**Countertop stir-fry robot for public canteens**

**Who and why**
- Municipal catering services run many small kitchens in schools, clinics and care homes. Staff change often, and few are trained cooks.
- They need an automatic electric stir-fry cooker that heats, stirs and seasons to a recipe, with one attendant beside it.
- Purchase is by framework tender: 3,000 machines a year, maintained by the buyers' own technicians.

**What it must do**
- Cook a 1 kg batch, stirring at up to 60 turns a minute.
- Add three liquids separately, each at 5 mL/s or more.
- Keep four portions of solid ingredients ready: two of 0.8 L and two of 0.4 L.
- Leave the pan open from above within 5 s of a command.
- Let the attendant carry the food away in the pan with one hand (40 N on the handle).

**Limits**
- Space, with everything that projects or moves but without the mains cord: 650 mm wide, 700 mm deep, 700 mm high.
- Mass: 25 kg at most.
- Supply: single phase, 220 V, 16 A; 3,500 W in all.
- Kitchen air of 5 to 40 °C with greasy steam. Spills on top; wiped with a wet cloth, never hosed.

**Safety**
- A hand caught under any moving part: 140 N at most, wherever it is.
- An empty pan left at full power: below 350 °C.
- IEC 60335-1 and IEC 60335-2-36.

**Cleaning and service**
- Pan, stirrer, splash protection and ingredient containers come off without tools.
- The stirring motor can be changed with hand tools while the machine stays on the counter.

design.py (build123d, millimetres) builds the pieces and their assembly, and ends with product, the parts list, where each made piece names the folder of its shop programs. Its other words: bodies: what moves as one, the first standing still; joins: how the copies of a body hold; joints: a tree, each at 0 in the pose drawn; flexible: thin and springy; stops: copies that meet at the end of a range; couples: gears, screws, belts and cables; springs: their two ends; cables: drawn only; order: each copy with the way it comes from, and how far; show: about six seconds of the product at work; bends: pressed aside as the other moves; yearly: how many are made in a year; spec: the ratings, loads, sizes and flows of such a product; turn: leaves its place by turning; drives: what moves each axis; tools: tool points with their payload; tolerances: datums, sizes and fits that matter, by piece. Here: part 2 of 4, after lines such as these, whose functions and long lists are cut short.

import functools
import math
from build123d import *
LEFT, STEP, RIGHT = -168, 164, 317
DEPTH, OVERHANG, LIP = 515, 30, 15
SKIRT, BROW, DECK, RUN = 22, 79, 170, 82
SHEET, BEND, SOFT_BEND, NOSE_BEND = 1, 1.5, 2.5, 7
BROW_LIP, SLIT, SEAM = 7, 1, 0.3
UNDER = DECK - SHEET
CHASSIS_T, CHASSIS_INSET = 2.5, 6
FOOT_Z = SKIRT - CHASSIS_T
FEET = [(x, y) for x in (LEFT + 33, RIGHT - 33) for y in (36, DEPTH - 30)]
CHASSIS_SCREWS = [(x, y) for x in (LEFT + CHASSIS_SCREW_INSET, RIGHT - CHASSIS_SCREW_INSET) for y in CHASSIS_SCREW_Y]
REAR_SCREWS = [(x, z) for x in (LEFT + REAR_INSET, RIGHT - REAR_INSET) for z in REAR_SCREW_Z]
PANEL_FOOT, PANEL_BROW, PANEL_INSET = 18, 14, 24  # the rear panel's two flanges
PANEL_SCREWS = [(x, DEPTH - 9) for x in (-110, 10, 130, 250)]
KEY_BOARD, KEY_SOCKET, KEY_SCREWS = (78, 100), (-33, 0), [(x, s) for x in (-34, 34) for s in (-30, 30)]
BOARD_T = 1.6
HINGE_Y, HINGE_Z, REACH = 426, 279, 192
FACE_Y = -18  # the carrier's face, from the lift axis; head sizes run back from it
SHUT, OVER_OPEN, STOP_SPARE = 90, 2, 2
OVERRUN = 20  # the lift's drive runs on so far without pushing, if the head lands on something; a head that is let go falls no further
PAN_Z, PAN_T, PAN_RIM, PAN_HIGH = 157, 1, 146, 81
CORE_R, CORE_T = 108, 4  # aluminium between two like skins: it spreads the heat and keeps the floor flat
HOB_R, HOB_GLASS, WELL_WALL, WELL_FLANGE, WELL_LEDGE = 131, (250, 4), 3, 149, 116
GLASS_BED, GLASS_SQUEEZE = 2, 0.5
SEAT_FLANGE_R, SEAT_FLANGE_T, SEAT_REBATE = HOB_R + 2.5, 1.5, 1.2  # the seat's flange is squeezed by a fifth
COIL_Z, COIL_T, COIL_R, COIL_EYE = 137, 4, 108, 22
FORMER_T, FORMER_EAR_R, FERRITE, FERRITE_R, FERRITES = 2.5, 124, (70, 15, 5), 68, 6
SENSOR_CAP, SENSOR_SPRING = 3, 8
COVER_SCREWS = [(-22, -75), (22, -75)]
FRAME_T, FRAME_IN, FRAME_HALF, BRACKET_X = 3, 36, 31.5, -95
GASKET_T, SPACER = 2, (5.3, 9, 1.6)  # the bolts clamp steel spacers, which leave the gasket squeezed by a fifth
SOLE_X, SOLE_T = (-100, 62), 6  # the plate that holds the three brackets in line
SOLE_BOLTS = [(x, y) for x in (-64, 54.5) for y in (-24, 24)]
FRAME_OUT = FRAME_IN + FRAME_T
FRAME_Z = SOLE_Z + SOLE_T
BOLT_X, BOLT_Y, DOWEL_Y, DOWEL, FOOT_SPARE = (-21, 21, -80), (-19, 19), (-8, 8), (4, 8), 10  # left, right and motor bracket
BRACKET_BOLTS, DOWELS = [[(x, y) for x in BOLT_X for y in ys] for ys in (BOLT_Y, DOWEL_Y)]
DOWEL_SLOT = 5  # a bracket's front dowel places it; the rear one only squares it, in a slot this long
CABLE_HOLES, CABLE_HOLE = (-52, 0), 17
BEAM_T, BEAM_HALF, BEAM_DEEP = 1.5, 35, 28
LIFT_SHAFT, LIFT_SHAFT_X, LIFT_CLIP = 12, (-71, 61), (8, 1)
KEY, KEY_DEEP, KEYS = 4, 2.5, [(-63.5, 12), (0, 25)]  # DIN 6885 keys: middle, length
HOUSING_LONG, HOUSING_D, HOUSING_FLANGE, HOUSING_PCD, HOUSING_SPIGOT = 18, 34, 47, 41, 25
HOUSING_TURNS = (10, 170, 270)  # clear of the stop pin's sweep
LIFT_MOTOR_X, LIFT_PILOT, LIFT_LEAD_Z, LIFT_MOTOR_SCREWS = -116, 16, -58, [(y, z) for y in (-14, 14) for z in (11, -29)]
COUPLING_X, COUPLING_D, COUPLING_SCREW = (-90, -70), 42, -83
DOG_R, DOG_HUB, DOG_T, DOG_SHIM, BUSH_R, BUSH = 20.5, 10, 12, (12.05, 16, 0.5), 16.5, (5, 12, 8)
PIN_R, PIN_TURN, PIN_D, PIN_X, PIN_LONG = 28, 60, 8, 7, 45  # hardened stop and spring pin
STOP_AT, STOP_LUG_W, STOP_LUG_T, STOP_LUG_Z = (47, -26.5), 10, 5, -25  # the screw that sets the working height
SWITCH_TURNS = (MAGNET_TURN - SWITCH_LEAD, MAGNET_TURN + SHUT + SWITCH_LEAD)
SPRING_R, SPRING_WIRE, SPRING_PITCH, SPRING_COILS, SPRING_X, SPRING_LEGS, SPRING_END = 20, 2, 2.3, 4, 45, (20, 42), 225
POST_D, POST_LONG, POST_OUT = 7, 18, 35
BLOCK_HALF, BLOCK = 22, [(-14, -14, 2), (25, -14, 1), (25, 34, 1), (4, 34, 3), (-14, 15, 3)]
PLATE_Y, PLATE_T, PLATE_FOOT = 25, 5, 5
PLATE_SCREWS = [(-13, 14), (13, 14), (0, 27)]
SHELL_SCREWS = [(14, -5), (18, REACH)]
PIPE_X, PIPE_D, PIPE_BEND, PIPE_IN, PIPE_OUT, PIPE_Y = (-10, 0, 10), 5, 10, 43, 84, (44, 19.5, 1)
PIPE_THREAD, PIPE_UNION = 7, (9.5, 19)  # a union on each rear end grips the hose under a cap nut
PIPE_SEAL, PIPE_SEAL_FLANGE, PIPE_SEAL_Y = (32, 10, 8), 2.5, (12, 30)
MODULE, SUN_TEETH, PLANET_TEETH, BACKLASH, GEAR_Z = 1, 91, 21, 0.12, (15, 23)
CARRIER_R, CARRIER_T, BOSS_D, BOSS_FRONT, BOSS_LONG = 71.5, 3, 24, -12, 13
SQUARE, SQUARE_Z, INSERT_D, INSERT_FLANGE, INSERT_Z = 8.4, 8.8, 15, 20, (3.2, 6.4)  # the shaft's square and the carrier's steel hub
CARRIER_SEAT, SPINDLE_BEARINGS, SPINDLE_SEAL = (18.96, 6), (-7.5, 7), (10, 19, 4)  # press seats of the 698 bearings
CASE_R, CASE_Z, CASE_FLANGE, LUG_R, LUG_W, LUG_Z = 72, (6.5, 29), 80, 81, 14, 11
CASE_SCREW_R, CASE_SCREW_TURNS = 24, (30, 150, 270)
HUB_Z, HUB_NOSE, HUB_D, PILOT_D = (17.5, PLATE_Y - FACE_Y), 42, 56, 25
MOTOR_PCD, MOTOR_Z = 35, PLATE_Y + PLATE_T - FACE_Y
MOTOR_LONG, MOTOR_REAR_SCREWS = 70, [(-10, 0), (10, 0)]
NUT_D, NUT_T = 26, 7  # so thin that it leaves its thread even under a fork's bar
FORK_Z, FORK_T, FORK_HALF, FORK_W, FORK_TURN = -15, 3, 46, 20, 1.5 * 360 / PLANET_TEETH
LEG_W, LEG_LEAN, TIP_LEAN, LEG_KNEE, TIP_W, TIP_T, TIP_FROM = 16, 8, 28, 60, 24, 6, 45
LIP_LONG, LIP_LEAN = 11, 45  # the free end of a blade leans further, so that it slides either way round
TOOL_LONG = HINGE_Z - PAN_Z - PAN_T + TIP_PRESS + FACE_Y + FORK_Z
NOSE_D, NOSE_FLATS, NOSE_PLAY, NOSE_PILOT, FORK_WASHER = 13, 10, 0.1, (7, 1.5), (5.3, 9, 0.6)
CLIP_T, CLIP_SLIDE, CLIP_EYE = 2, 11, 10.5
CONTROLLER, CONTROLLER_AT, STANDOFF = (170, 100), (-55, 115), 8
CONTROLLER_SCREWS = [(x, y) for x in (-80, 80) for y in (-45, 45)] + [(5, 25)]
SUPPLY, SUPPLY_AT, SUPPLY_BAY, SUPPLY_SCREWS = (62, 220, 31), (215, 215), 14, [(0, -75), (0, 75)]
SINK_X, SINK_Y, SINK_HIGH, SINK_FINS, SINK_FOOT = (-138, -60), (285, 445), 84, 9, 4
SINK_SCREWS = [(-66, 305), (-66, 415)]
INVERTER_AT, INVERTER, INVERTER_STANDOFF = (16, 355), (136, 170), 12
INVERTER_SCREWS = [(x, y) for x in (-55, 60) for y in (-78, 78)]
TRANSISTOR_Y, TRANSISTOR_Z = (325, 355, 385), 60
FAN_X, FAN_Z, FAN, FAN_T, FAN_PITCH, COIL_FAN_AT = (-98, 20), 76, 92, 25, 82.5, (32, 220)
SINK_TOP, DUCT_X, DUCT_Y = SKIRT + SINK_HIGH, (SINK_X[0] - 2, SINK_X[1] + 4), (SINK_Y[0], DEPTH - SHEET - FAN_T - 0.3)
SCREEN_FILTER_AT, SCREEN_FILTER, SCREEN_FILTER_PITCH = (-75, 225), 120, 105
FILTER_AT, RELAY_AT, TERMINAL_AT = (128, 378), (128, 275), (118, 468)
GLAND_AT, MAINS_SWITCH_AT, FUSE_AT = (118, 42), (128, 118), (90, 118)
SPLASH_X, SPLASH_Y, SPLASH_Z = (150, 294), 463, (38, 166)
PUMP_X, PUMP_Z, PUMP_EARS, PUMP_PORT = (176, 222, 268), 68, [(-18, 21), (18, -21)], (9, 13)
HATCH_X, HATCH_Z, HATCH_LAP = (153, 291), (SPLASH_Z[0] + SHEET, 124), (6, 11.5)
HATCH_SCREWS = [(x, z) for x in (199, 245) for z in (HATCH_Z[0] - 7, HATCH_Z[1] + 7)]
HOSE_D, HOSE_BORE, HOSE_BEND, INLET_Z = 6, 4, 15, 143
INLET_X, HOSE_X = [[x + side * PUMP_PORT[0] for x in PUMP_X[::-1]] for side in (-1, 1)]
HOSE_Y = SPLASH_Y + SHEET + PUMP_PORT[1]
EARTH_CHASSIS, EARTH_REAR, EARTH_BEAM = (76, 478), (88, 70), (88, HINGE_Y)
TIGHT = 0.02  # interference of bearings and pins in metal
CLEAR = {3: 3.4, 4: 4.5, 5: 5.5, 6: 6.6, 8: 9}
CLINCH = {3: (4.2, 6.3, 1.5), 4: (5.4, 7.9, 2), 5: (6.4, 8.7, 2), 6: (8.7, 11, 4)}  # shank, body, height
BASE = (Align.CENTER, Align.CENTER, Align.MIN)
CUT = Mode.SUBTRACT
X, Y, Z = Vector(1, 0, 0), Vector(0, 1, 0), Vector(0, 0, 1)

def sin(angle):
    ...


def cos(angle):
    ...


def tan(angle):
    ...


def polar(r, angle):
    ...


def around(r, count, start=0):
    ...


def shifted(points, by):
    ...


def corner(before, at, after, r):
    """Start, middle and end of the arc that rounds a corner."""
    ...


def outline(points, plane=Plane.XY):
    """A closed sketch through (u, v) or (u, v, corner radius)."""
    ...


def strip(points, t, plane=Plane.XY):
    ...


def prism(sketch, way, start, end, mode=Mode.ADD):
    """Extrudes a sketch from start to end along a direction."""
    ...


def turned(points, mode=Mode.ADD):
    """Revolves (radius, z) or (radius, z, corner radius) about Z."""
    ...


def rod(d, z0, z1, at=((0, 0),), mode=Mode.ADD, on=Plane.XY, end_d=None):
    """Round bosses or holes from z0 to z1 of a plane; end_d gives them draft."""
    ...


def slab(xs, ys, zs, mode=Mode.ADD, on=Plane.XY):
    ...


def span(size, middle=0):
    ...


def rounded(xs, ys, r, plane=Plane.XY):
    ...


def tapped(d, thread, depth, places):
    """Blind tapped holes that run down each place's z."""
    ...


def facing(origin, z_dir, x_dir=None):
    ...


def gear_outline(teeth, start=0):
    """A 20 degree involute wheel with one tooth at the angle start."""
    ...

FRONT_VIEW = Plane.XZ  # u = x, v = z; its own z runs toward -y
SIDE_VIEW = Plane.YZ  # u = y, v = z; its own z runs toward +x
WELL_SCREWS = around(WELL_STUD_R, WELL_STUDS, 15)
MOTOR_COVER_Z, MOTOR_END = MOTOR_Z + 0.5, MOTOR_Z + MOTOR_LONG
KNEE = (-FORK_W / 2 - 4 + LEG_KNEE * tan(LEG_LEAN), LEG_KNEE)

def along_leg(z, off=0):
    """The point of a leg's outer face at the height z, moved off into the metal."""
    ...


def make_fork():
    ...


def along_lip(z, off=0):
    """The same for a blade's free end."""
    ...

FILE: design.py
def make_fork_tip():
    """A silicone blade moulded over a leg; its free end bends against the pan."""
    out, inn = (FORK_T - TIP_T) / 2, (FORK_T + TIP_T) / 2
    knee = lambda off: (KNEE[0] + off * cos(LEG_LEAN / 2 + TIP_LEAN / 2), LEG_KNEE - off * sin(LEG_LEAN / 2 + TIP_LEAN / 2), 15)
    side = [along_leg(TIP_FROM, out), knee(out), (*along_leg(TOOL_LONG - LIP_LONG + 1, out), 10), along_lip(TOOL_LONG), along_lip(TOOL_LONG, 2),
            (*along_leg(TOOL_LONG - LIP_LONG + 1, inn), 10), knee(inn), along_leg(TIP_FROM, inn)]
    xs = span(TIP_W, FORK_HALF - LEG_W / 2)
    with BuildPart() as tip:
        prism(outline(side, SIDE_VIEW), X, *xs)
        prism(rounded(xs, (TIP_FROM - 1, TOOL_LONG + 0.5), 4, FRONT_VIEW), Y, -40, 40, Mode.INTERSECT)
        add(make_fork(), mode=CUT)
    return tip.part


def make_fork_clip():
    """A closed keyhole, seated on the spindle's pilot. Only with the screw three turns out does it lift, slide and pass over the screw's head."""
    with BuildPart() as clip:
        prism(strip([(-24, 8), (-24, 0, CLIP_T), (14, 0)], CLIP_T, FRONT_VIEW), Y, -9, 9)
        rod(NOSE_PILOT[0] + 2 * NOSE_PLAY, 0, CLIP_T, mode=CUT)
        rod(CLIP_EYE, 0, CLIP_T, [(-CLIP_SLIDE, 0)], CUT)
        slab((-CLIP_SLIDE, 0), span(5.4), (0, CLIP_T), CUT)
    return clip.part


# ---------------------------------------------------------------- stirrer drive, in the head's frame
MOTOR_SCREWS, SUN_SCREWS = around(MOTOR_PCD / 2, 4, 45), around(MOTOR_PCD / 2, 4)
CASE_SCREWS = [polar(CASE_SCREW_R, a) for a in CASE_SCREW_TURNS]
SHAFT_HEAD = (HUB_Z[0] + 16, HUB_Z[1] + 2.5)
HUB_SIDE_Z = SHELL_SCREWS[1][0] - FACE_Y
SEAL_Z, M3_DEEP, HUB_SEAT = 9.5, (7.5, 9.5), 26 - TIGHT / 2
HUB_OUTSIDE = [(HUB_NOSE / 2 - 0.5, HUB_Z[0]), (HUB_NOSE / 2, HUB_Z[0] + 0.5), (HUB_NOSE / 2, CASE_Z[1]), (HUB_D / 2 - 0.5, CASE_Z[1]), (HUB_D / 2, CASE_Z[1] + 0.5),
               (HUB_D / 2, HUB_Z[1] - 0.5), (HUB_D / 2 - 0.5, HUB_Z[1]), (PILOT_D / 2, HUB_Z[1]), (PILOT_D / 2, SHAFT_HEAD[1] - 0.5), (PILOT_D / 2 - 0.5, SHAFT_HEAD[1])]
HUB_INSIDE = [(13.5, HUB_Z[0]), (HUB_SEAT / 2, HUB_Z[0] + 0.5), (HUB_SEAT / 2, SHAFT_HEAD[0]), (10, SHAFT_HEAD[0]), (10, SHAFT_HEAD[1])]  # seat of two 6000 bearings


def make_head_hub():
    with BuildPart() as hub:
        turned(HUB_OUTSIDE + HUB_INSIDE[::-1])
        rod(CLEAR[4], *HUB_Z, MOTOR_SCREWS, CUT)
        tapped(3, *M3_DEEP, [facing((*at, HUB_Z[0]), -Z) for at in SUN_SCREWS] + [facing((*at, CASE_Z[1]), -Z) for at in CASE_SCREWS]
               + [facing((side * HUB_D / 2, 0, HUB_SIDE_Z), X * side) for side in (-1, 1)])
    return hub.part


SHAFT_THREAD, SHAFT_RELIEF, SHAFT_GROOVE = (1 - NUT_T, -1), (6.2, -1, 1.5), (7, HUB_Z[0] - 0.95, HUB_Z[0])
SOCKET_D, SOCKET_DEEP, MOTOR_KEY, KEY_SLOT_DEEP = 8, 10, 3, 8.5
SHAFT_OUTSIDE = [(3.1, SHAFT_THREAD[0]), (4, SHAFT_THREAD[0] + 0.9), (4, SHAFT_RELIEF[2]), (4.5, SHAFT_RELIEF[2]), (5, SHAFT_RELIEF[2] + 0.9), (5, SHAFT_HEAD[0]),
                 (7.2, SHAFT_HEAD[0]), (7.5, SHAFT_HEAD[0] + 0.3), (7.5, SHAFT_HEAD[1])]


def groove(d, z0, z1):
    turned([(d / 2, z0), (20, z0), (20, z1), (d / 2, z1)], CUT)


def make_stirrer_shaft():
    """M8 at the nose, then a square for the carrier; the socket and its slot take the gearmotor's keyed shaft."""
    end, floor = SHAFT_HEAD[1], SHAFT_HEAD[1] - SOCKET_DEEP
    with BuildPart() as shaft:
        turned([(0, SHAFT_THREAD[0]), *SHAFT_OUTSIDE, (SOCKET_D / 2 + 0.4, end), (SOCKET_D / 2, end - 0.4), (SOCKET_D / 2, floor), (3.9, floor), (3.9, floor - 0.6),
                (0, floor - 0.6 - 3.9 * tan(20))])
        groove(*SHAFT_RELIEF)
        groove(*SHAFT_GROOVE)
        slab((0, 9), span(MOTOR_KEY), (end - KEY_SLOT_DEEP, end), CUT)
        with PolarLocations(SQUARE / 2 + 2, 4):
            Box(4, 12, SQUARE_Z, align=BASE, mode=CUT)
    return shaft.part


def make_sun_gear():
    front, back = GEAR_Z
    with BuildPart() as sun:
        prism(gear_outline(SUN_TEETH), Z, front, back)
        rod(83, HUB_Z[0], back, mode=CUT, end_d=83.3)
        turned([(HUB_NOSE / 2 + 0.05, HUB_Z[0]), (HUB_NOSE / 2 + 2, HUB_Z[0]), (HUB_NOSE / 2 + 2, HUB_Z[0] + 2.5), (HUB_NOSE / 2 + 0.05, HUB_Z[0] + 2.5)])
        rod(26, SEAL_Z, front, end_d=26.2)
        rod(22, SEAL_Z, SEAL_Z + 6, mode=CUT)  # seat of the 10 x 22 x 6 seal
        rod(19, front, HUB_Z[0], mode=CUT)
        rod(7.4, front, back, MOTOR_SCREWS, CUT, end_d=7.6)
        rod(CLEAR[3], front, back, SUN_SCREWS, CUT)
    return sun.part


GEAR_SEAT, GEAR_FLAT, SPINDLE_END, SPINDLE_TAP = 7, 2.7, GEAR_Z[1] + 2.2, (10.5, 13.5)
SPINDLE_NOSE, SPINDLE_GROOVE = FORK_Z - FORK_T - NOSE_PILOT[1], (5, GEAR_Z[1], GEAR_Z[1] + 0.75)
NOSE_END, COLLAR_R, COLLAR_Z = FORK_Z - FORK_T + 0.3, 9, BOSS_FRONT - 0.6
SPINDLE_FRONT = [(NOSE_PILOT[0] / 2 - 0.3, SPINDLE_NOSE), (NOSE_PILOT[0] / 2, SPINDLE_NOSE + 0.3), (NOSE_PILOT[0] / 2, NOSE_END), (NOSE_D / 2 - 0.3, NOSE_END),
                 (NOSE_D / 2, NOSE_END + 0.3), (NOSE_D / 2, FORK_Z), (COLLAR_R - 0.3, FORK_Z), (COLLAR_R, FORK_Z + 0.3)]
SPINDLE_REAR = [(COLLAR_R, COLLAR_Z), (5, COLLAR_Z), (5, SPINDLE_BEARINGS[0] - 0.5), (4.8, SPINDLE_BEARINGS[0]), (4, SPINDLE_BEARINGS[0]), (4, BOSS_LONG - 0.4),
                (3.7, BOSS_LONG - 0.1), (GEAR_SEAT / 2, BOSS_LONG - 0.1), (GEAR_SEAT / 2, SPINDLE_END - 0.4), (GEAR_SEAT / 2 - 0.4, SPINDLE_END)]


def gear_bore():
    with BuildSketch() as bore:
        Circle(GEAR_SEAT / 2 + 0.04)
        with Locations((0, GEAR_FLAT + 0.05 + 2)):
            Rectangle(8, 4, mode=CUT)
    return bore.sketch.face()


def make_planet_gear():
    with BuildPart() as planet:
        prism(gear_outline(PLANET_TEETH, 180 / PLANET_TEETH), Z, *GEAR_Z)
        rod(10.4, BOSS_LONG, GEAR_Z[0], end_d=11)
        prism(gear_bore(), Z, BOSS_LONG, GEAR_Z[1], CUT)
    return planet.part


def make_spindle():
    with BuildPart() as spindle:
        turned([(0, SPINDLE_NOSE), *SPINDLE_FRONT, *SPINDLE_REAR, (0, SPINDLE_END)])
        groove(*SPINDLE_GROOVE)
        slab(span(10), (GEAR_FLAT, 5), (BOSS_LONG - 0.1, SPINDLE_END), CUT)
        for side in (-1, 1):
            slab(span(20), (side * NOSE_FLATS / 2, side * 10), (SPINDLE_NOSE, FORK_Z), CUT)
        tapped(5, *SPINDLE_TAP, [facing((0, 0, SPINDLE_NOSE), -Z)])
    return spindle.part


def make_stirrer_motor():
    with BuildPart() as motor:
        rod(PILOT_D, MOTOR_Z - 2, MOTOR_Z)
        rod(42, MOTOR_Z, MOTOR_Z + 38)
        rod(36, MOTOR_Z + 38, MOTOR_END)
        chamfer(motor.edges().sort_by(Axis.Z)[-1], 1.5)
        slab(span(6), (16, 23.2), (MOTOR_Z + 40, MOTOR_Z + 47))  # keyed socket
        rod(SOCKET_D + 0.1, MOTOR_Z - 2, MOTOR_Z + 14, mode=CUT)
        rod(4, MOTOR_Z, MOTOR_Z + 12, MOTOR_SCREWS, CUT)
        rod(3, MOTOR_END - 6, MOTOR_END, MOTOR_REAR_SCREWS, CUT)
    return motor.part


def make_stirrer_output():
    with BuildPart() as output:
        rod(SOCKET_D - 0.02, SHAFT_HEAD[1] - SOCKET_DEEP + 0.5, MOTOR_Z + 14)
        slab((2, 5.2), span(MOTOR_KEY - 0.02), (SHAFT_HEAD[1] - KEY_SLOT_DEEP + 0.5, SHAFT_HEAD[1] - 0.5))
    return output.part


def make_index_switch():
    with BuildPart() as switch:
        prism(rounded(span(10), span(14), 1), Z, 0, 5)
    return switch.part


# ---------------------------------------------------------------- arm core and lift drive, about the lift axis
M5_DEEP = (13, 16)
PIN_AT, PIN_PILOT = polar(PIN_R, PIN_TURN), PIN_D - 0.2
KEY_TOP = LIFT_SHAFT / 2 - KEY_DEEP + KEY


def make_arm_block():
    with BuildPart() as block:
        prism(outline(BLOCK, SIDE_VIEW), X, -BLOCK_HALF, BLOCK_HALF)
        rod(LIFT_SHAFT, -BLOCK_HALF, BLOCK_HALF, mode=CUT, on=SIDE_VIEW)
        for side in (-1, 1):
            rod(LIFT_SHAFT, 0, 0.5, mode=CUT, on=Plane((side * (BLOCK_HALF - 0.5), 0, 0), z_dir=X * side), end_d=LIFT_SHAFT + 1)
        slab(span(2 * BLOCK_HALF), (0, KEY_TOP + 0.3), span(KEY), CUT)
        rod(5, -PLATE_Y, -KEY_TOP, mode=CUT, on=FRONT_VIEW)
        rod(PIN_D - TIGHT, PIN_X - 0.5, BLOCK_HALF, [PIN_AT], CUT, SIDE_VIEW)
        with Locations(facing((PIN_X, *PIN_AT), X)):
            add(Solid.revolve(outline([(0, 0), (PIN_PILOT / 2, 0), (PIN_PILOT / 2, -1), (0, -1 - PIN_PILOT / 2 * tan(31))], Plane.XZ), 360, Axis.Z), mode=CUT)
        tapped(5, *M5_DEEP, [facing((x, PLATE_Y, z), Y) for x, z in PLATE_SCREWS])
        tapped(3, *M3_DEEP, [facing((side * BLOCK_HALF, *SHELL_SCREWS[0]), X * side) for side in (-1, 1)])
    return block.part


def arm_plate_blank():
    back, r = FRONT_VIEW.offset(-PLATE_Y - PLATE_T), HUB_D / 2
    with BuildPart() as plate:
        prism(outline([(-r, PLATE_FOOT, 2), (r, PLATE_FOOT, 2), (r, REACH + r, r), (-r, REACH + r, r)], FRONT_VIEW), Y, PLATE_Y, PLATE_Y + PLATE_T)
        rod(PILOT_D + 0.15, 0, PLATE_T, [(0, REACH)], CUT, back)
        rod(CLEAR[5], 0, PLATE_T, PLATE_SCREWS, CUT, back)
        prism(rounded(span(9), (REACH - 48, REACH - 19), 3, FRONT_VIEW), Y, PLATE_Y, PLATE_Y + PLATE_T, CUT)  # way for the flat cable
    return plate.part


SUNK = {5: (11.2, 3), 6: (13.44, 4)}  # ISO 10642: head, key
PIPE_WAY, PIPE_WAYS = PIPE_D + 2, [(x, PIPE_IN + 0.5) for x in PIPE_X]


def make_arm_plate():
    with BuildPart() as plate:
        add(arm_plate_blank())
        rod(CLEAR[4], -PLATE_Y - PLATE_T, -PLATE_Y, shifted(MOTOR_SCREWS, (0, REACH)), CUT, FRONT_VIEW)
        rod(PIPE_WAY, -PLATE_Y - PLATE_T, -PLATE_Y, PIPE_WAYS, CUT, FRONT_VIEW)
        rod(SUNK[5][0], 0, (SUNK[5][0] - CLEAR[5]) / 2, PLATE_SCREWS, CUT, FRONT_VIEW.offset(-PLATE_Y - PLATE_T), CLEAR[5])
    return plate.part


def bent_path(points, r):
    """Straights and arcs through corner points."""
    at = [Vector(p) for p in points]
    corners = [(at[0],), *[corner(a, b, c, r) for a, b, c in zip(at, at[1:], at[2:])], (at[-1],)]
    edges = []
    for this, following in zip(corners, corners[1:]):
        if len(this) == 3:
            edges.append(Edge.make_three_point_arc(*this))
        edges.append(Edge.make_line(this[-1], following[0]))
    return edges


PIPE_WALL = 1


def make_nozzle_pipe():
    path = Wire(bent_path([(0, PIPE_Y[0], PIPE_IN), (0, PIPE_Y[1], PIPE_IN), (0, PIPE_Y[1], PIPE_OUT), (0, PIPE_Y[2], PIPE_OUT)], PIPE_BEND))
    with BuildPart() as pipe:
        with BuildSketch(Plane((0, PIPE_Y[0], PIPE_IN), z_dir=-Y)):
            Circle(PIPE_D / 2)
            Circle(PIPE_D / 2 - PIPE_WALL, mode=CUT)
        sweep(path=path)
    return pipe.part


def make_pipe_union():
    """Screwed onto a pipe until it seats on the seal; a knurled cap nut squeezes the hose onto its cone."""
    d, long = PIPE_UNION
    with BuildPart() as union:
        turned([(PIPE_D / 2, 0), (d / 2, 0), (d / 2, 7), (d / 2 - 1, 7), (d / 2 - 1, 9), (d / 2, 9), (d / 2, long - 1), (d / 2 - 1, long), (1.5, long),
                (1.5, PIPE_THREAD), (PIPE_D / 2, PIPE_THREAD)])
    return union.part


def make_pipe_seal():
    """Grips the three pipes; its flange lies inside the arm shells."""
    with BuildPart() as seal:
        prism(rounded(span(PIPE_SEAL[0] + 4), span(PIPE_SEAL[1] + 4), 3), Z, 0, PIPE_SEAL_FLANGE)
        prism(rounded(span(PIPE_SEAL[0]), span(PIPE_SEAL[1]), 1.5), Z, 0, PIPE_SEAL[2])
        rod(PIPE_D - 0.5, 0, PIPE_SEAL[2], [(x, 0) for x in PIPE_X], CUT)
    return seal.part


HOUSING_SCREWS = [polar(HOUSING_PCD / 2, a) for a in HOUSING_TURNS]
SWITCHES = [polar(PIN_R, a) for a in SWITCH_TURNS]
STOP_TURNS = (PIN_TURN - OVER_OPEN - STOP_SPARE, PIN_TURN + SHUT + STOP_SPARE)
STOP_TOP = PIN_R * sin(PIN_TURN + SHUT) - PIN_D / 2
REAMED = 0.03  # over the size, which leaves a push fit after plating
DOWEL_FIT = DOWEL[0] + REAMED


def angle_bracket(face, half, top, top_r, bolt_x, cut_only):
    """An upright whose outer face lies at x = face, with a foot that is dowelled and screwed to the sole plate.
    cut_only leaves out what is drilled, reamed and tapped after bending, in a jig that takes the foot as its datum, and the broached slot."""
    foot_end = bolt_x + math.copysign(FOOT_SPARE, bolt_x - face)
    section = [(face, top), (face, FRAME_Z, FRAME_T), (foot_end, FRAME_Z)]
    with BuildPart() as bracket:
        prism(strip(section if foot_end > face else section[::-1], FRAME_T, FRONT_VIEW), Y, -half, half)
        prism(outline([(-half, FRAME_Z), (half, FRAME_Z), (half, top, top_r), (-half, top, top_r)], SIDE_VIEW), X, -150, 150, Mode.INTERSECT)
        rod(CLINCH[6][0], FRAME_Z, FRAME_Z + FRAME_T, [(bolt_x, y) for y in BOLT_Y], CUT)
        if not cut_only:
            rod(DOWEL_FIT, FRAME_Z, FRAME_Z + FRAME_T, [(bolt_x, DOWEL_Y[0])], CUT)
            prism(rounded(span(DOWEL_FIT, bolt_x), span(DOWEL_SLOT, DOWEL_Y[1]), DOWEL_FIT / 2), Z, FRAME_Z, FRAME_Z + FRAME_T, CUT)
    return bracket.part


SPRING_POST = tuple(Vector(SPRING_R + (SPRING_WIRE + POST_D) / 2, POST_OUT).rotate(Axis.Z, SPRING_END))[:2]


def hinge_bracket(side, cut_only=False):
    xs = sorted((side * FRAME_IN, side * FRAME_OUT))
    with BuildPart() as bracket:
        add(angle_bracket(side * FRAME_OUT, FRAME_HALF, FRAME_HALF, FRAME_HALF, BOLT_X[side > 0], cut_only))
        if side > 0:
            first, last = STOP_TURNS
            shoulders = [Vector(r, off).rotate(Axis.Z, turn) for turn, r, off in
                         ((first, 15, -PIN_D / 2), (first, 60, -PIN_D / 2), ((first + last) / 2, 60, 0), (last, 60, PIN_D / 2), (last, 15, PIN_D / 2))]
            gap = Solid.extrude(outline([(p.X, p.Y) for p in shoulders], SIDE_VIEW.offset(xs[0])), X * FRAME_T)
            add(gap - Solid.make_cylinder(PIN_R - PIN_D / 2 - 0.8, 100, SIDE_VIEW), mode=CUT)
            slab(xs, span(STOP_LUG_W, STOP_AT[1]), (STOP_LUG_Z, STOP_LUG_Z + STOP_LUG_T + 0.2), CUT)
        if not cut_only:
            rod(HOUSING_SPIGOT + REAMED, *xs, mode=CUT, on=SIDE_VIEW)
            rod(3, *xs, HOUSING_SCREWS + COVER_SCREWS * (side > 0), CUT, SIDE_VIEW)
            if side < 0:
                rod(HALL_D, *xs, SWITCHES, CUT, SIDE_VIEW)
            else:
                rod(4, *xs, [SPRING_POST], CUT, SIDE_VIEW)
    return bracket.part


def make_left_bracket():
    return hinge_bracket(-1)


def make_right_bracket():
    return hinge_bracket(1)


def make_stop_lug(cut_only=False):
    """Welded into the notch in the right bracket's front edge; it carries the stop screw."""
    root, half = FRAME_IN - STOP_AT[0], STOP_LUG_W / 2
    with BuildPart() as lug:
        prism(outline([(root, -half), (half, -half, 2), (half, half, 2), (root, half)]), Z, 0, STOP_LUG_T)
        if not cut_only:
            rod(5, 0, STOP_LUG_T, mode=CUT)
    return lug.part


def make_motor_bracket(cut_only=False):
    xs = (BRACKET_X - FRAME_T, BRACKET_X)
    with BuildPart() as bracket:
        add(angle_bracket(xs[0], 29, 19, 17, BOLT_X[2], cut_only))
        rod(CLEAR[4], *xs, LIFT_MOTOR_SCREWS, CUT, SIDE_VIEW)
        rod(CABLE_HOLE, *xs, [(0, LIFT_LEAD_Z)], CUT, SIDE_VIEW)
        if not cut_only:
            rod(LIFT_PILOT + REAMED, *xs, mode=CUT, on=SIDE_VIEW)
            rod(3, *xs, COVER_SCREWS, CUT, SIDE_VIEW)
    return bracket.part


SOLE_CORNER, GASKET_HOLE, GLAND_HOLES = 3, SPACER[1] + 0.5, [(x, 0) for x in CABLE_HOLES]


def sole_blank(t=SOLE_T):
    with BuildPart() as blank:
        prism(rounded(SOLE_X, span(2 * FRAME_HALF), SOLE_CORNER), Z, 0, t)
    return blank.part


def make_sole_plate():
    """With it, hinge, drive and arm are one unit, which is set up on the bench and comes off the deck by four bolts from above."""
    with BuildPart() as sole:
        add(sole_blank())
        for d, at in ((CLEAR[5], SOLE_BOLTS), (CLEAR[6], BRACKET_BOLTS), (DOWEL[0] - TIGHT, DOWELS), (LEAD_GLAND[0], GLAND_HOLES)):
            rod(d, 0, SOLE_T, at, CUT)
        rod(SUNK[6][0], 0, (SUNK[6][0] - CLEAR[6]) / 2, BRACKET_BOLTS, CUT, end_d=CLEAR[6])
    return sole.part


def make_hinge_gasket():
    """Seals the sole plate's bolts and glands against the deck."""
    with BuildPart() as gasket:
        add(sole_blank(GASKET_T))
        rod(GASKET_HOLE, 0, GASKET_T, SOLE_BOLTS, CUT)
        rod(CABLE_HOLE, 0, GASKET_T, GLAND_HOLES, CUT)
    return gasket.part


HOUSING_FLANGE_T, BEARING_WIDE, LIFT_SEAL_Z = 3, 8, -2
HOUSING_SEAT = HOUSING_LONG - BEARING_WIDE
SPIGOT_R = (HOUSING_SPIGOT - TIGHT) / 2
HOUSING_OUTSIDE = [(SPIGOT_R - 0.5, -FRAME_T), (SPIGOT_R, 0.5 - FRAME_T), (SPIGOT_R, 0), (HOUSING_FLANGE / 2 - 0.3, 0), (HOUSING_FLANGE / 2, 0.3),
                   (HOUSING_FLANGE / 2, HOUSING_FLANGE_T - 0.3),
                   (HOUSING_FLANGE / 2 - 0.3, HOUSING_FLANGE_T), (HOUSING_D / 2, HOUSING_FLANGE_T), (HOUSING_D / 2, HOUSING_LONG - 0.5), (HOUSING_D / 2 - 0.5, HOUSING_LONG)]
HOUSING_INSIDE = [(8, -FRAME_T), (8, LIFT_SEAL_Z), (11, LIFT_SEAL_Z), (11, LIFT_SEAL_Z + 5), (11.5, LIFT_SEAL_Z + 6.5), (11.5, HOUSING_SEAT), (14 - TIGHT / 2, HOUSING_SEAT),
                  (14 - TIGHT / 2, HOUSING_LONG - 0.5), (14.5, HOUSING_LONG)]  # seats of a 12 x 22 x 5 seal and a 6001 bearing


def make_bearing_housing():
    with BuildPart() as housing:
        turned(HOUSING_OUTSIDE + HOUSING_INSIDE[::-1])
        rod(CLEAR[3], 0, HOUSING_FLANGE_T, HOUSING_SCREWS, CUT)
    return housing.part


BEARING_OUT = FRAME_OUT + HOUSING_LONG
LIFT_GROOVE = (LIFT_CLIP[0], BEARING_OUT, BEARING_OUT + LIFT_CLIP[1] + 0.05)
LIFT_OUTSIDE = [(5.4, LIFT_SHAFT_X[0]), (6, LIFT_SHAFT_X[0] + 1), (6, LIFT_SHAFT_X[1] - 1), (5.4, LIFT_SHAFT_X[1])]


def make_lift_shaft():
    """Along its own z; the keyways open toward +x."""
    with BuildPart() as shaft:
        turned([(0, LIFT_SHAFT_X[0]), *LIFT_OUTSIDE, (0, LIFT_SHAFT_X[1])])
        groove(*LIFT_GROOVE)
        for middle, long in KEYS:
            prism(rounded(span(KEY), span(long, middle), KEY / 2, SIDE_VIEW), X, LIFT_SHAFT / 2 - KEY_DEEP, LIFT_SHAFT, CUT)
    return shaft.part


def parallel_key(long):
    with BuildPart() as key:
        prism(rounded(span(KEY - 0.02), span(long - 0.1), KEY / 2 - 0.01, SIDE_VIEW), X, LIFT_SHAFT / 2 - KEY_DEEP, KEY_TOP)
    return key.part


SPRING_START = PIN_TURN + math.degrees(math.acos((SPRING_R + SPRING_WIRE / 2 + PIN_D / 2) / PIN_R))
SPRING_SWEEP = 360 * SPRING_COILS + SPRING_END - SPRING_START


def spring_path():
    coil = Edge.make_helix(SPRING_PITCH, SPRING_PITCH * SPRING_SWEEP / 360, SPRING_R)
    return [Edge.make_line(coil @ 0 - Y * SPRING_LEGS[0], coil @ 0), coil, Edge.make_line(coil @ 1, coil @ 1 + Vector(polar(SPRING_LEGS[1], SPRING_SWEEP + 90)))]


def make_lift_spring():
    """Keeps the arm leaning on its drive where its weight does not: 0.9 N m when open, 0.4 when shut. It rides, greased, on the bearing housing."""
    with BuildPart() as spring:
        for edge in spring_path():
            square = Plane(edge @ 0, z_dir=((edge % 0).X, (edge % 0).Y, 0))
            add(Solid.sweep(Face(Wire.make_circle(SPRING_WIRE / 2, square)), Wire([edge]), is_frenet=True), clean=False)
    return spring.part


LIFT_GEARBOX_X = (BRACKET_X - FRAME_T - 36, BRACKET_X - FRAME_T)


def make_lift_motor():
    with BuildPart() as motor:
        prism(rounded(span(40), (-38, 19), 5, SIDE_VIEW), X, *LIFT_GEARBOX_X)
        rod(LIFT_PILOT - TIGHT, LIFT_GEARBOX_X[1], BRACKET_X - 0.5, on=SIDE_VIEW)
        rod(31, -95, -38, [(LIFT_MOTOR_X, 0)])
        rod(8, LIFT_MOTOR_X, BRACKET_X + 1, [(0, LIFT_LEAD_Z)], on=SIDE_VIEW)  # the lead's rubber sleeve
        rod(10.1, LIFT_GEARBOX_X[0] + 6, BRACKET_X, mode=CUT, on=SIDE_VIEW)
        rod(4, LIFT_GEARBOX_X[1] - 9, LIFT_GEARBOX_X[1], LIFT_MOTOR_SCREWS, CUT, SIDE_VIEW)
    return motor.part


def make_lift_output():
    with BuildPart() as output:
        rod(9.98, LIFT_GEARBOX_X[0] + 6, LIFT_SHAFT_X[0] - 2.5, on=SIDE_VIEW)
        slab((COUPLING_X[0] - 1, 0), (4, 6), span(12), CUT)
    return output.part


BUSH_TURNS = [turn - OVERRUN / 2 for turn in (90, 270)]
BUSHES, BUSH_TAP = [polar(BUSH_R, turn) for turn in BUSH_TURNS], 10
DOG_X = -BEARING_OUT - DOG_SHIM[2] - DOG_T

def make_slip_coupling():
    back, face = COUPLING_X
    with BuildPart() as coupling:
        rod(COUPLING_D, back, face, on=SIDE_VIEW)
        chamfer(coupling.edges().filter_by(GeomType.CIRCLE), 1)
        rod(10, back, face, mode=CUT, on=SIDE_VIEW)
        slab(COUPLING_X, (4.02, 6), span(7))
        rod(LIFT_SHAFT + 2, face - 3, face, mode=CUT, on=SIDE_VIEW)
        rod(5, -COUPLING_D / 2, -4, [(COUPLING_SCREW, 0)], CUT, FRONT_VIEW)
        rod(5, face - BUSH_TAP, face, BUSHES, CUT, SIDE_VIEW)
    return coupling.part


def dog_blank():
    half = [Vector(r, side * BUSH[1] / 2).rotate(Axis.Z, side * OVERRUN / 2 + 90) for side, r in ((-1, 0), (-1, 40), (1, 40), (1, 0))]
    notch = Solid.extrude(outline([(p.X, p.Y) for p in half]), Z * DOG_T) - Solid.make_cylinder(DOG_HUB, DOG_T)
    with BuildPart() as dog:
        rod(2 * DOG_R, 0, DOG_T)
        with PolarLocations(0, 2):
            add(notch, mode=CUT)
        fillet(dog.edges().filter_by(Axis.Z).sort_by_distance((0, 0, 0))[:4], 1)
    return dog.part


def make_lift_dog():
    """The coupling's two bushes lift the arm by these jaws, and take up what the motor stands out of line.
    Closing, they only give way: the head sinks by its own 3.3 N m. A hand lifts it freely through the overrun, and on by slipping the coupling."""
    with BuildPart() as dog:
        add(dog_blank())
        rod(LIFT_SHAFT + REAMED, 0, DOG_T, mode=CUT)
        slab((0, KEY_TOP + 0.3), span(KEY), (0, DOG_T), CUT)
        rod(5, KEY_TOP, DOG_R + 1, [(0, DOG_T / 2)], CUT, SIDE_VIEW)
    return dog.part


HALL_D, HALL_PITCH, HALL_LONG, HALL_NUT, HALL_GAP = 5, 0.5, 25, (7, 2.5), 2.5  # screwed in or out to set the switching point


def make_hall_switch():
    with BuildPart() as switch:
        rod(HALL_D, -HALL_LONG, 0)
        chamfer(switch.edges().filter_by(GeomType.CIRCLE), 0.3)
    return switch.part


# ---------------------------------------------------------------- inside the base
def make_hinge_beam():
    """Carries the hinge's moment to the side walls."""
    section = [(HINGE_Y + BEAM_HALF, UNDER - BEAM_DEEP), (HINGE_Y + BEAM_HALF, UNDER, BEND), (HINGE_Y - BEAM_HALF, UNDER, BEND), (HINGE_Y - BEAM_HALF, UNDER - BEAM_DEEP)]
    zs = (UNDER - BEAM_T, UNDER)
    with BuildPart() as beam:
        prism(strip(section, BEAM_T, SIDE_VIEW), X, LEFT + SHEET, RIGHT - SHEET)
        rod(CLINCH[5][0], *zs, shifted(SOLE_BOLTS, (0, HINGE_Y)), CUT)
        rod(CABLE_HOLE + 0.4, *zs, [(x, HINGE_Y) for x in CABLE_HOLES], CUT)
        rod(4, *zs, [EARTH_BEAM], CUT)
    return beam.part


def grille(at, r, plane, t):
    """Slots 8 wide, too narrow for a finger, within a circle."""
    for k in range(-(r // 12), r // 12 + 1):
        half = round(math.sqrt(r * r - (11 * k) ** 2))
        prism(rounded(span(2 * half, at[0]), span(8, at[1] + 11 * k), 4, plane), plane.z_dir, 0, t, CUT)


def square(pitch, at=(0, 0)):
    return shifted([(x * pitch / 2, y * pitch / 2) for x in (-1, 1) for y in (-1, 1)], at)


FAN_SCREWS = [(x + side * FAN_PITCH / 2, FAN_Z + side * FAN_PITCH / 2) for x in FAN_X for side in (-1, 1)]
COIL_FAN_SCREWS, FAN_SCREW, FAN_SCREW_HOLE = square(FAN_PITCH, COIL_FAN_AT), (4.8, 13), 5.2
INLETS = [(x, INLET_Z) for x in INLET_X]
MAINS_SWITCH = (22, 30)
TURN = BEND + SHEET + 1  # a bend and its relief


def make_rear_panel():
    """Flanged at top and foot. It is screwed to the chassis first, so all mains wiring is done in the open."""
    face, ear, inner, top = FRONT_VIEW.offset(-DEPTH), DECK - LIP - 0.3, SHEET + 0.3, UNDER - 0.3
    left, right = LEFT + PANEL_INSET, RIGHT - PANEL_INSET
    with BuildPart() as panel:
        prism(outline([(LEFT, SKIRT), (RIGHT, SKIRT), (RIGHT, ear), (RIGHT - inner, ear), (RIGHT - inner, top), (LEFT + inner, top), (LEFT + inner, ear), (LEFT, ear)],
                      FRONT_VIEW), Y, DEPTH - SHEET, DEPTH)
        for zs in ((SKIRT, SKIRT + TURN), (top - TURN, top)):
            slab((left - SLIT, right + SLIT), zs, (0, SHEET), CUT, face)
        prism(strip([(DEPTH - PANEL_FOOT, SKIRT), (DEPTH, SKIRT, BEND), (DEPTH, SKIRT + TURN)], SHEET, SIDE_VIEW), X, left, right)
        prism(strip([(DEPTH, top - TURN), (DEPTH, top, BEND), (DEPTH - PANEL_BROW, top)], SHEET, SIDE_VIEW), X, left, right)
        rod(CLINCH[4][0], SKIRT, SKIRT + SHEET, PANEL_SCREWS, CUT)
        for x in FAN_X:
            grille((x, FAN_Z), 42, face, SHEET)
        for d, at in ((CLEAR[4], REAR_SCREWS), (FAN_SCREW_HOLE, FAN_SCREWS), (20.4, [GLAND_AT]), (12.3, [FUSE_AT]), (8.3, INLETS), (4, [EARTH_REAR]),
                      (CLINCH[4][0], HATCH_SCREWS)):
            rod(d, 0, SHEET, at, CUT, face)
        slab(span(MAINS_SWITCH[0] + 0.2, MAINS_SWITCH_AT[0]), span(MAINS_SWITCH[1] + 0.2, MAINS_SWITCH_AT[1]), (0, SHEET), CUT, face)
        prism(rounded(HATCH_X, HATCH_Z, 2, FRONT_VIEW), Y, DEPTH - SHEET, DEPTH, CUT)
    return panel.part


FILTER_EARS, RELAY_EARS, TERMINAL_EARS = [(-31, 0), (31, 0)], [(0, -32), (0, 32)], [(-24, 0), (24, 0)]
PART_SCREWS = [*shifted(FILTER_EARS, FILTER_AT), *shifted(RELAY_EARS, RELAY_AT), *shifted(TERMINAL_EARS, TERMINAL_AT)]
SCREEN_SCREWS = square(SCREEN_FILTER_PITCH, SCREEN_FILTER_AT)
CONTROLLER_POSTS, INVERTER_POSTS = shifted(CONTROLLER_SCREWS, CONTROLLER_AT), shifted(INVERTER_SCREWS, INVERTER_AT)


def make_chassis():
    with BuildPart() as chassis:
        prism(rounded((LEFT + CHASSIS_INSET, RIGHT - CHASSIS_INSET), (2, DEPTH - 2), 3), Z, FOOT_Z, SKIRT)
        for at, r in ((SCREEN_FILTER_AT, 55), (COIL_FAN_AT, 42)):
            grille(at, r, Plane.XY.offset(FOOT_Z), CHASSIS_T)
        for d, at in ((CLEAR[4], CHASSIS_SCREWS + PANEL_SCREWS + SINK_SCREWS), (CLEAR[8], FEET), (CLEAR[3], shifted(SUPPLY_SCREWS, SUPPLY_AT)),
                      (CLINCH[3][0], CONTROLLER_POSTS + INVERTER_POSTS), (CLINCH[4][0], PART_SCREWS + SCREEN_SCREWS), (4, [EARTH_CHASSIS]),
                      (FAN_SCREW_HOLE, COIL_FAN_SCREWS)):
            rod(d, FOOT_Z, SKIRT, at, CUT)
    return chassis.part


def make_pump_hatch():
    """Gives the hand a way to the pumps and hoses; its slots drain their bay to the outside."""
    xs, zs = [(low - lap, high + lap) for (low, high), lap in zip((HATCH_X, HATCH_Z), HATCH_LAP)]
    with BuildPart() as hatch:
        prism(rounded(xs, zs, 4, FRONT_VIEW), Y, DEPTH, DEPTH + SHEET)
        rod(CLEAR[4], -DEPTH - SHEET, -DEPTH, HATCH_SCREWS, CUT, FRONT_VIEW)
        for x in PUMP_X:
            prism(rounded(span(24, x), (HATCH_Z[0], HATCH_Z[0] + 4), 2, FRONT_VIEW), Y, DEPTH, DEPTH + SHEET, CUT)
    return hatch.part


PUMP_SCREWS = [(x - along, PUMP_Z + up) for x in PUMP_X for along, up in PUMP_EARS]


def make_splash_wall():
    """A tub on the rear panel, with its corners welded shut. It carries the pumps, and holds every hose joint inside the base."""
    (left, right), (floor, top), back = SPLASH_X, SPLASH_Z, DEPTH - SHEET
    web, ys = FRONT_VIEW.offset(-SPLASH_Y - SHEET), (SPLASH_Y + TURN, back)
    with BuildPart() as wall:
        prism(strip([(left, back), (left, SPLASH_Y, BEND), (right, SPLASH_Y, BEND), (right, back)], SHEET), Z, floor + TURN, top)
        prism(strip([(SPLASH_Y, floor + TURN), (SPLASH_Y, floor, BEND), (back, floor)], SHEET, SIDE_VIEW), X, left + TURN, right - TURN)
        slab((left + SHEET + 0.5, right - SHEET - 0.5), ys, (floor, floor + SHEET))
        for x in (left, right - SHEET):
            slab((x, x + SHEET), ys, (floor, floor + TURN))
        rod(37, 0, SHEET, [(x, PUMP_Z) for x in PUMP_X], CUT, web)
        rod(CLINCH[3][0], 0, SHEET, PUMP_SCREWS, CUT, web)
    return wall.part


def make_air_duct():
    """A hood on the heat sink that ends on the left fan, with a lip over the fan's top: that fan draws all its air along the fins."""
    (left, right), (front, back), top = DUCT_X, DUCT_Y, SINK_TOP + SHEET
    with BuildPart() as duct:
        prism(strip([(right, SKIRT + 1), (right, top, BEND), (left, top, BEND), (left, SKIRT + 1)], SHEET, FRONT_VIEW), Y, front, back)
        slab((SINK_X[1], right), (front, SINK_Y[1] + 1), (SKIRT, top), CUT)
        slab((left, left + SHEET), (FEET[1][1] - 10, back), (SKIRT, SKIRT + 11), CUT)  # over the foot's nut
        slab(DUCT_X, (back - TURN, back), (top - TURN, top), CUT)
        prism(strip([(back - TURN, SINK_TOP), (back, SINK_TOP, BEND), (back, FAN_Z + FAN / 2)], SHEET, SIDE_VIEW), X, left + TURN, right - TURN)
        rod(CLEAR[4], SINK_TOP, top, SINK_SCREWS, CUT)
    return duct.part


SINK_BACK, SINK_FIN, M4_DEEP = 12, (2.8, 1.6), (9, 11.5)  # fins taper from root to tip


def sink_section():
    """(x, z): a thick back for the transistors and the screws, a foot, and level fins."""
    tip, back = SINK_X
    step = (SINK_HIGH - SINK_FOOT) / SINK_FINS
    points = [(back, SINK_TOP), (back, SKIRT), (tip, SKIRT), (tip, SKIRT + SINK_FOOT)]
    for k in range(SINK_FINS):
        low, high = SKIRT + SINK_FOOT + k * step, SKIRT + SINK_FOOT + (k + 1) * step
        points += [(back - SINK_BACK, low), (back - SINK_BACK, high - SINK_FIN[0]), (tip, high - SINK_FIN[1]), (tip, high)]
    return [(x, round(z, 2)) for x, z in points]


def make_heat_sink():
    with BuildPart() as sink:
        prism(outline(sink_section(), FRONT_VIEW), Y, *SINK_Y)
        tapped(4, *M4_DEEP, [facing((*at, z), way) for at in SINK_SCREWS for z, way in ((SKIRT, -Z), (SINK_TOP, Z))])
        tapped(3, *M3_DEEP, [facing((SINK_X[1], y, TRANSISTOR_Z), X) for y in TRANSISTOR_Y])
    return sink.part


GLASS_Z = PAN_Z - CORE_T - PAN_T - HOB_GLASS[1]
WELL_FLOOR = GLASS_Z - GLASS_BED
FORMER_SCREWS = around(FORMER_EAR_R, 3, 90)


def make_hob_well():
    low = WELL_FLOOR - WELL_WALL
    with BuildPart() as well:
        turned([(WELL_LEDGE, low), (WELL_LEDGE, WELL_FLOOR), (HOB_R - 0.8, WELL_FLOOR, 0.8), (HOB_R, UNDER - SEAT_REBATE), (SEAT_FLANGE_R + 0.9, UNDER - SEAT_REBATE),
                (SEAT_FLANGE_R + 1, UNDER), (WELL_FLANGE, UNDER), (WELL_FLANGE, UNDER - WELL_WALL), (HOB_R + WELL_WALL - 0.2, UNDER - WELL_WALL, 1), (HOB_R + WELL_WALL - 1, low, 3)])
        rod(5, UNDER - WELL_WALL, UNDER, WELL_SCREWS, CUT)
        rod(7.6, COIL_Z, low, FORMER_SCREWS, end_d=8)
        rod(3, COIL_Z, WELL_FLOOR - 1.4, FORMER_SCREWS, CUT, end_d=2.8)
    return well.part


def make_glass_seal():
    """Beds the glass, and is squeezed by a sixth between its edge and the well. It takes up the well's growth when hot."""
    inner, outer, top = HOB_GLASS[0] / 2 - GLASS_SQUEEZE, HOB_R - 0.8 + GLASS_SQUEEZE, GLASS_BED + HOB_GLASS[1]
    with BuildPart() as seal:
        turned([(WELL_LEDGE + 1, 0), (outer, 0, 1.3), (outer + 0.2, top), (inner, top), (inner, GLASS_BED), (WELL_LEDGE + 1, GLASS_BED)])
    return seal.part


FORMER_Z = COIL_Z - FORMER_T


def make_coil_former():
    long, wide, _ = FERRITE
    with BuildSketch(Plane.XY.offset(FORMER_Z)) as web:
        Circle(COIL_R + 4)
        Circle(COIL_R - 7, mode=CUT)
        Circle(COIL_EYE + 8)
        with PolarLocations(FERRITE_R - 4, FERRITES, 30):
            Rectangle(long + 16, wide + 8)
        with PolarLocations(FORMER_EAR_R - 6, 3, 90):
            RectangleRounded(26, 16, 4)
        with Locations(*FORMER_SCREWS):
            Circle(2, mode=CUT)
        Circle(3.3, mode=CUT)
    with BuildSketch(Plane.XY.offset(FORMER_Z)) as pockets:
        with PolarLocations(FERRITE_R, FERRITES, 30):
            Rectangle(long + 3.6, wide + 3.6)
            Rectangle(long + 0.6, wide + 0.6, mode=CUT)
    with BuildPart() as former:
        extrude(web.sketch, FORMER_T)
        extrude(pockets.sketch, -2.5)
        turned([(COIL_R + 0.4, COIL_Z), (COIL_R + 2, COIL_Z), (COIL_R + 2, COIL_Z + 2.5), (COIL_R + 0.4, COIL_Z + 2.5)])
    return former.part


def washer(bore, outside, t):
    with BuildPart() as ring:
        turned([(bore / 2, 0), (outside / 2, 0), (outside / 2, t), (bore / 2, t)])
    return ring.part


def make_coil():
    """Litz wire, wound flat."""
    turns, step = 18, (COIL_R - COIL_EYE) / 18
    crowns = [p for k in range(turns) for p in ((COIL_R - k * step - 0.8, COIL_T), (COIL_R - (k + 1) * step + 0.8, COIL_T), (COIL_R - (k + 1) * step, COIL_T - 0.8))]
    with BuildPart() as coil:
        turned([(COIL_EYE, 0), (COIL_R, 0), (COIL_R, COIL_T - 0.8), *crowns])
    return coil.part


def make_ferrite():
    with BuildPart() as bar:
        Box(*FERRITE, align=BASE)
    return bar.part


def make_hob_glass():
    with BuildPart() as glass:
        rod(HOB_GLASS[0], 0, HOB_GLASS[1])
        chamfer(glass.edges().filter_by(GeomType.CIRCLE), 0.7)
    return glass.part


def make_pan_sensor():
    with BuildPart() as sensor:
        rod(16, GLASS_Z - SENSOR_CAP, GLASS_Z)
        rod(6, FORMER_Z - 4, GLASS_Z - SENSOR_CAP)
    return sensor.part


SENSOR_SPRING_D, SENSOR_WIRE = 8, 0.6


def make_sensor_spring():
    return washer(SENSOR_SPRING_D - 2 * SENSOR_WIRE, SENSOR_SPRING_D, SENSOR_SPRING)


def circuit_board(size, screws):
    with BuildPart() as board:
        prism(rounded(span(size[0]), span(size[1]), 0), Z, 0, BOARD_T)
        rod(3.2, 0, BOARD_T, screws, CUT)
    return board.part


def make_controller():
    return circuit_board(CONTROLLER, CONTROLLER_SCREWS)


def make_key_board():
    return circuit_board(KEY_BOARD, KEY_SCREWS)


INVERTER_Z = FOOT_Z + INVERTER_STANDOFF
INVERTER_POINTS = {"link": (-37, -62), "coil in": (20, -68), "coil out": (40, -68), "live": (58, -55), "neutral": (58, -40)}
POST_HIGH = BOARD_T + 10


def make_inverter():
    """Bridge and two transistors in insulated packages along the left edge, resonant and link capacitors, choke, terminals."""
    face, screw_z = SINK_X[1] - INVERTER_AT[0], TRANSISTOR_Z - INVERTER_Z
    with BuildPart() as inverter:
        add(circuit_board(INVERTER, INVERTER_SCREWS))
        for y in [y - INVERTER_AT[1] for y in TRANSISTOR_Y]:
            slab((face, face + 5), span(18, y), (9, screw_z + 6))
            slab((face + 2, face + 14), span(12, y), (9, 9.8))
            slab((face + 13, face + 14), span(12, y), (BOARD_T, 9.8))
            rod(3.4, face, face + 5, [(y, screw_z)], CUT, SIDE_VIEW)
        for x in (-25, 5, 35):
            for y in (-28, 12):
                prism(rounded(span(22, x), span(32, y), 2), Z, BOARD_T, 22)
        with Locations((5, 58, BOARD_T + 8)):
            Torus(16, 8.2)
        prism(rounded(span(20, 42), span(22, 55), 2), Z, BOARD_T, 20)
        for x, y in INVERTER_POINTS.values():
            slab(span(9, x), span(9, y), (BOARD_T, POST_HIGH))
    return inverter.part


def make_power_supply():
    """Mains terminals at its rear end, 24 V at its front."""
    wide, long, high = SUPPLY
    with BuildPart() as supply:
        slab(span(wide), span(long), (0, SUPPLY_BAY))
        slab(span(wide), span(long - 2 * SUPPLY_BAY), (SUPPLY_BAY, high))
        for x in (-20, 20):
            slab(span(1.5, x), span(long - 4), (SUPPLY_BAY, SUPPLY_BAY + 8))
        rod(3, 0, 5, SUPPLY_SCREWS, CUT)
    return supply.part


def eared_box(size, ears):
    with BuildPart() as unit:
        prism(rounded(span(size[0]), span(size[1]), 2), Z, 0, size[2])
        prism(rounded(span(2 * abs(ears[0][0]) + 12), span(2 * abs(ears[0][1]) + 12), 3), Z, 0, 2)
        rod(CLEAR[4], 0, 2, ears, CUT)
    return unit.part


FILTER, RELAY, TERMINAL = (50, 60, 30), (36, 50, 36), (36, 24, 26)
POTTING, FILTER_LINE, FILTER_LINE_X, FILTER_LINE_Z = (40, 66, 14), (4, 80), (-10, 10), 20  # the filter's live and neutral run insulated through its can


def make_filter_can():
    with BuildPart() as can:
        add(eared_box(FILTER, FILTER_EARS))
        slab(span(POTTING[0]), span(POTTING[1]), span(POTTING[2], FILTER_LINE_Z), CUT)
    return can.part


def make_filter_potting():
    with BuildPart() as potting:
        slab(span(POTTING[0]), span(POTTING[1]), span(POTTING[2], FILTER_LINE_Z))
        rod(FILTER_LINE[0] + 0.05, *span(POTTING[1]), [(x, FILTER_LINE_Z) for x in FILTER_LINE_X], CUT, FRONT_VIEW)
    return potting.part


def make_filter_terminal():
    with BuildPart() as terminal:
        rod(FILTER_LINE[0], *span(FILTER_LINE[1]), on=FRONT_VIEW)
    return terminal.part


def make_mains_switch():
    wide, high = MAINS_SWITCH
    with BuildPart() as switch:
        slab(span(wide + 4), span(high + 4), (0, 2.5))
        prism(outline([(-11, 2.5), (11, 2.5), (11, 7), (0, 4), (-11, 3.5)], SIDE_VIEW), X, -8.5, 8.5)
        slab(span(wide), span(high), (-22, 0))
        prism(outline([(-high / 2 - 0.6, -SHEET), (high / 2 + 0.6, -SHEET), (high / 2, -9), (-high / 2, -9)], SIDE_VIEW), X, -4, 4)  # catches
        for x in (-6, 6):
            for y in (-7, 7):
                slab(span(0.8, x), span(6.3, y), (-30, -22))
    return switch.part


def make_fuse_holder():
    with BuildPart() as holder:
        turned([(0, -40), (2, -40), (2, -34), (5, -34), (5, -10), (6, -10), (6, 0), (8, 0), (8, 3), (6.5, 3), (6.5, 10, 1), (0, 10)])
    return holder.part


def hexagon(flats):
    return outline(around(flats / 2 / cos(30), 6))


GLAND_THREAD, CORD_GLAND, LEAD_GLAND = 9, (20, 24, 22, 10), (16, 19, 20, 10)  # thread, flats, height, bore


def make_gland(d, flats, high, bore):
    with BuildPart() as gland:
        prism(hexagon(flats), Z, 0, high - 8)
        turned([(0, -GLAND_THREAD), (d / 2, -GLAND_THREAD), (d / 2, 0), (d / 2 + 1, 0), (d / 2 + 1, high, d / 5), (0, high)])
        rod(bore, -GLAND_THREAD, high, mode=CUT)
    return gland.part


def make_plug():
    with BuildPart() as plug:
        prism(outline([(-8, 0, 3), (8, 0, 3), (20, 28, 5), (20, 42), (-20, 42), (-20, 28, 5)]), Z, 0, 30)
        for x, z in ((-8, 9), (8, 9), (0, 21)):
            slab(span(1.8, x), (42, 60), span(8, z))
    return plug.part


UNION_UP, UNION_DOWN, HOSE_GRIP, BARB_D, CLIP_BAND = 16, 20, 9, 5, 5
BARB = [(2, 0), (BARB_D / 2 + 0.3, 2), (BARB_D / 2, 2.3), (BARB_D / 2, HOSE_GRIP + 1)]  # radius, distance from the tip


def make_hose_union():
    """A barb inside the base; outside, a cap nut squeezes the hose onto its cone."""
    r = PIPE_UNION[0] / 2
    with BuildPart() as union:
        prism(hexagon(12), Z, 0, 4)
        turned([(0, -UNION_DOWN), *[(d, z - UNION_DOWN) for d, z in BARB], (BARB_D / 2, -8), (4, -8), (4, 0), (r - 1, 0), (r - 1, 6), (r, 6), (r, UNION_UP - 1),
                (r - 1, UNION_UP), (0, UNION_UP)])
        rod(3, -UNION_DOWN, UNION_UP, mode=CUT)
    return union.part


PUMP_BARB, PUMP_LONG = 36, 52


def make_pump():
    """Both ports point along +y."""
    apart, level = PUMP_PORT
    barb = Solid.revolve(outline([(0, PUMP_BARB), *[(r, PUMP_BARB - z) for r, z in BARB], (0, PUMP_BARB - BARB[-1][1])]), 360, Axis.Y)
    with BuildPart() as pump:
        prism(rounded(span(44), span(50), 3), Z, 0, 2)
        rod(42, 0, 26)
        slab(span(28), (0, PUMP_BARB - BARB[-1][1]), span(14, level))
        rod(36, -PUMP_LONG, 0)
        with Locations((-apart, 0, level), (apart, 0, level)):
            add(barb)
        rod(3, -PUMP_BARB, -10, [(-apart, level), (apart, level)], CUT, FRONT_VIEW)
        rod(34, 6, 22, mode=CUT)
        rod(6.1, -6, 26, mode=CUT)
        rod(CLEAR[3], 0, 2, PUMP_EARS, CUT)
    return pump.part


def make_pump_rotor():
    with BuildPart() as rotor:
        rod(6, -6, 26)
        for z in (6.1, 20):
            rod(28, z, z + 1.9)
        rod(10, 8, 20, around(10, 3))
    return rotor.part


def hose_ends(path):
    return Plane(path @ 0, z_dir=path % 0, x_dir=X), Plane(path @ 1, z_dir=-(path % 1), x_dir=X)


def make_hose(path):
    with BuildPart() as hose:
        with BuildSketch(hose_ends(path)[0]):
            Circle(HOSE_D / 2)
            Circle(HOSE_BORE / 2, mode=CUT)
        sweep(path=path)
        for end in hose_ends(path):  # stretched over the barbs
            rod(HOSE_D + 0.7, 0, HOSE_GRIP + 1, on=end)
            rod(BARB_D - 0.1, 0, HOSE_GRIP + 0.2, mode=CUT, on=end)
            rod(HOSE_BORE, 0, HOSE_GRIP + 1, mode=CUT, on=end)
    return hose.part


HOSE_FOOT = (0, HOSE_Y, PUMP_Z + PUMP_BARB - HOSE_GRIP)
INLET_PATH = Wire(bent_path([HOSE_FOOT, (0, HOSE_Y, INLET_Z), (0, DEPTH - UNION_DOWN + HOSE_GRIP, INLET_Z)], HOSE_BEND))
OUTLET_PATH = Wire(bent_path([HOSE_FOOT, (0, HOSE_Y, DECK - UNION_DOWN + HOSE_GRIP)], HOSE_BEND))


def make_hose_clip():
    """A spring band, drawn as it squeezes the hose behind the barb."""
    with BuildPart() as clip:
        add(washer(HOSE_D + 0.3, HOSE_D + 1.5, CLIP_BAND))
        for y in (-2, 2):
            slab((2.9, 6.5), span(0.6, y), (1, CLIP_BAND - 1))
    return clip.part


def make_fan_frame():
    with BuildPart() as frame:
        prism(rounded(span(FAN), span(FAN), 5), Z, 0, FAN_T)
        rod(FAN - 4, 0, FAN_T, mode=CUT)
        with PolarLocations(0, 2, 45, 180):
            with Locations((0, 0, FAN_T - 3)):
                Box(FAN, 5, 3, align=BASE)
        rod(36, FAN_T - 4, FAN_T)
        rod(26, 5, FAN_T - 4)
        rod(4.1, 0, FAN_T, square(FAN_PITCH), CUT)
    return frame.part


def make_fan_impeller():
    with BuildPart() as impeller:
        rod(36, 2, 20)
        with PolarLocations(29, 7):
            with Locations(Pos(0, 0, 11) * Rot(45, 0, 0)):
                Box(26, 20, 1.2)
        rod(26.1, 5, 20, mode=CUT)
    return impeller.part


def make_grease_screen(size, pitch, hole):
    with BuildPart() as screen:
        prism(rounded(span(size), span(size), 5), Z, 0, 3)
        rod(size - 4, 0, 3, mode=CUT)
        for k in range(-(size // 24), size // 24):
            slab(span(size), span(1.5, 11 * k + 5.5), (1.5, 3))
        rod(hole, 0, 3, square(pitch), CUT)
    return screen.part


LUG_T, LUG_END, LOCK_WASHER = 0.8, (16, 2.2), (4.3, 8, 0.5)
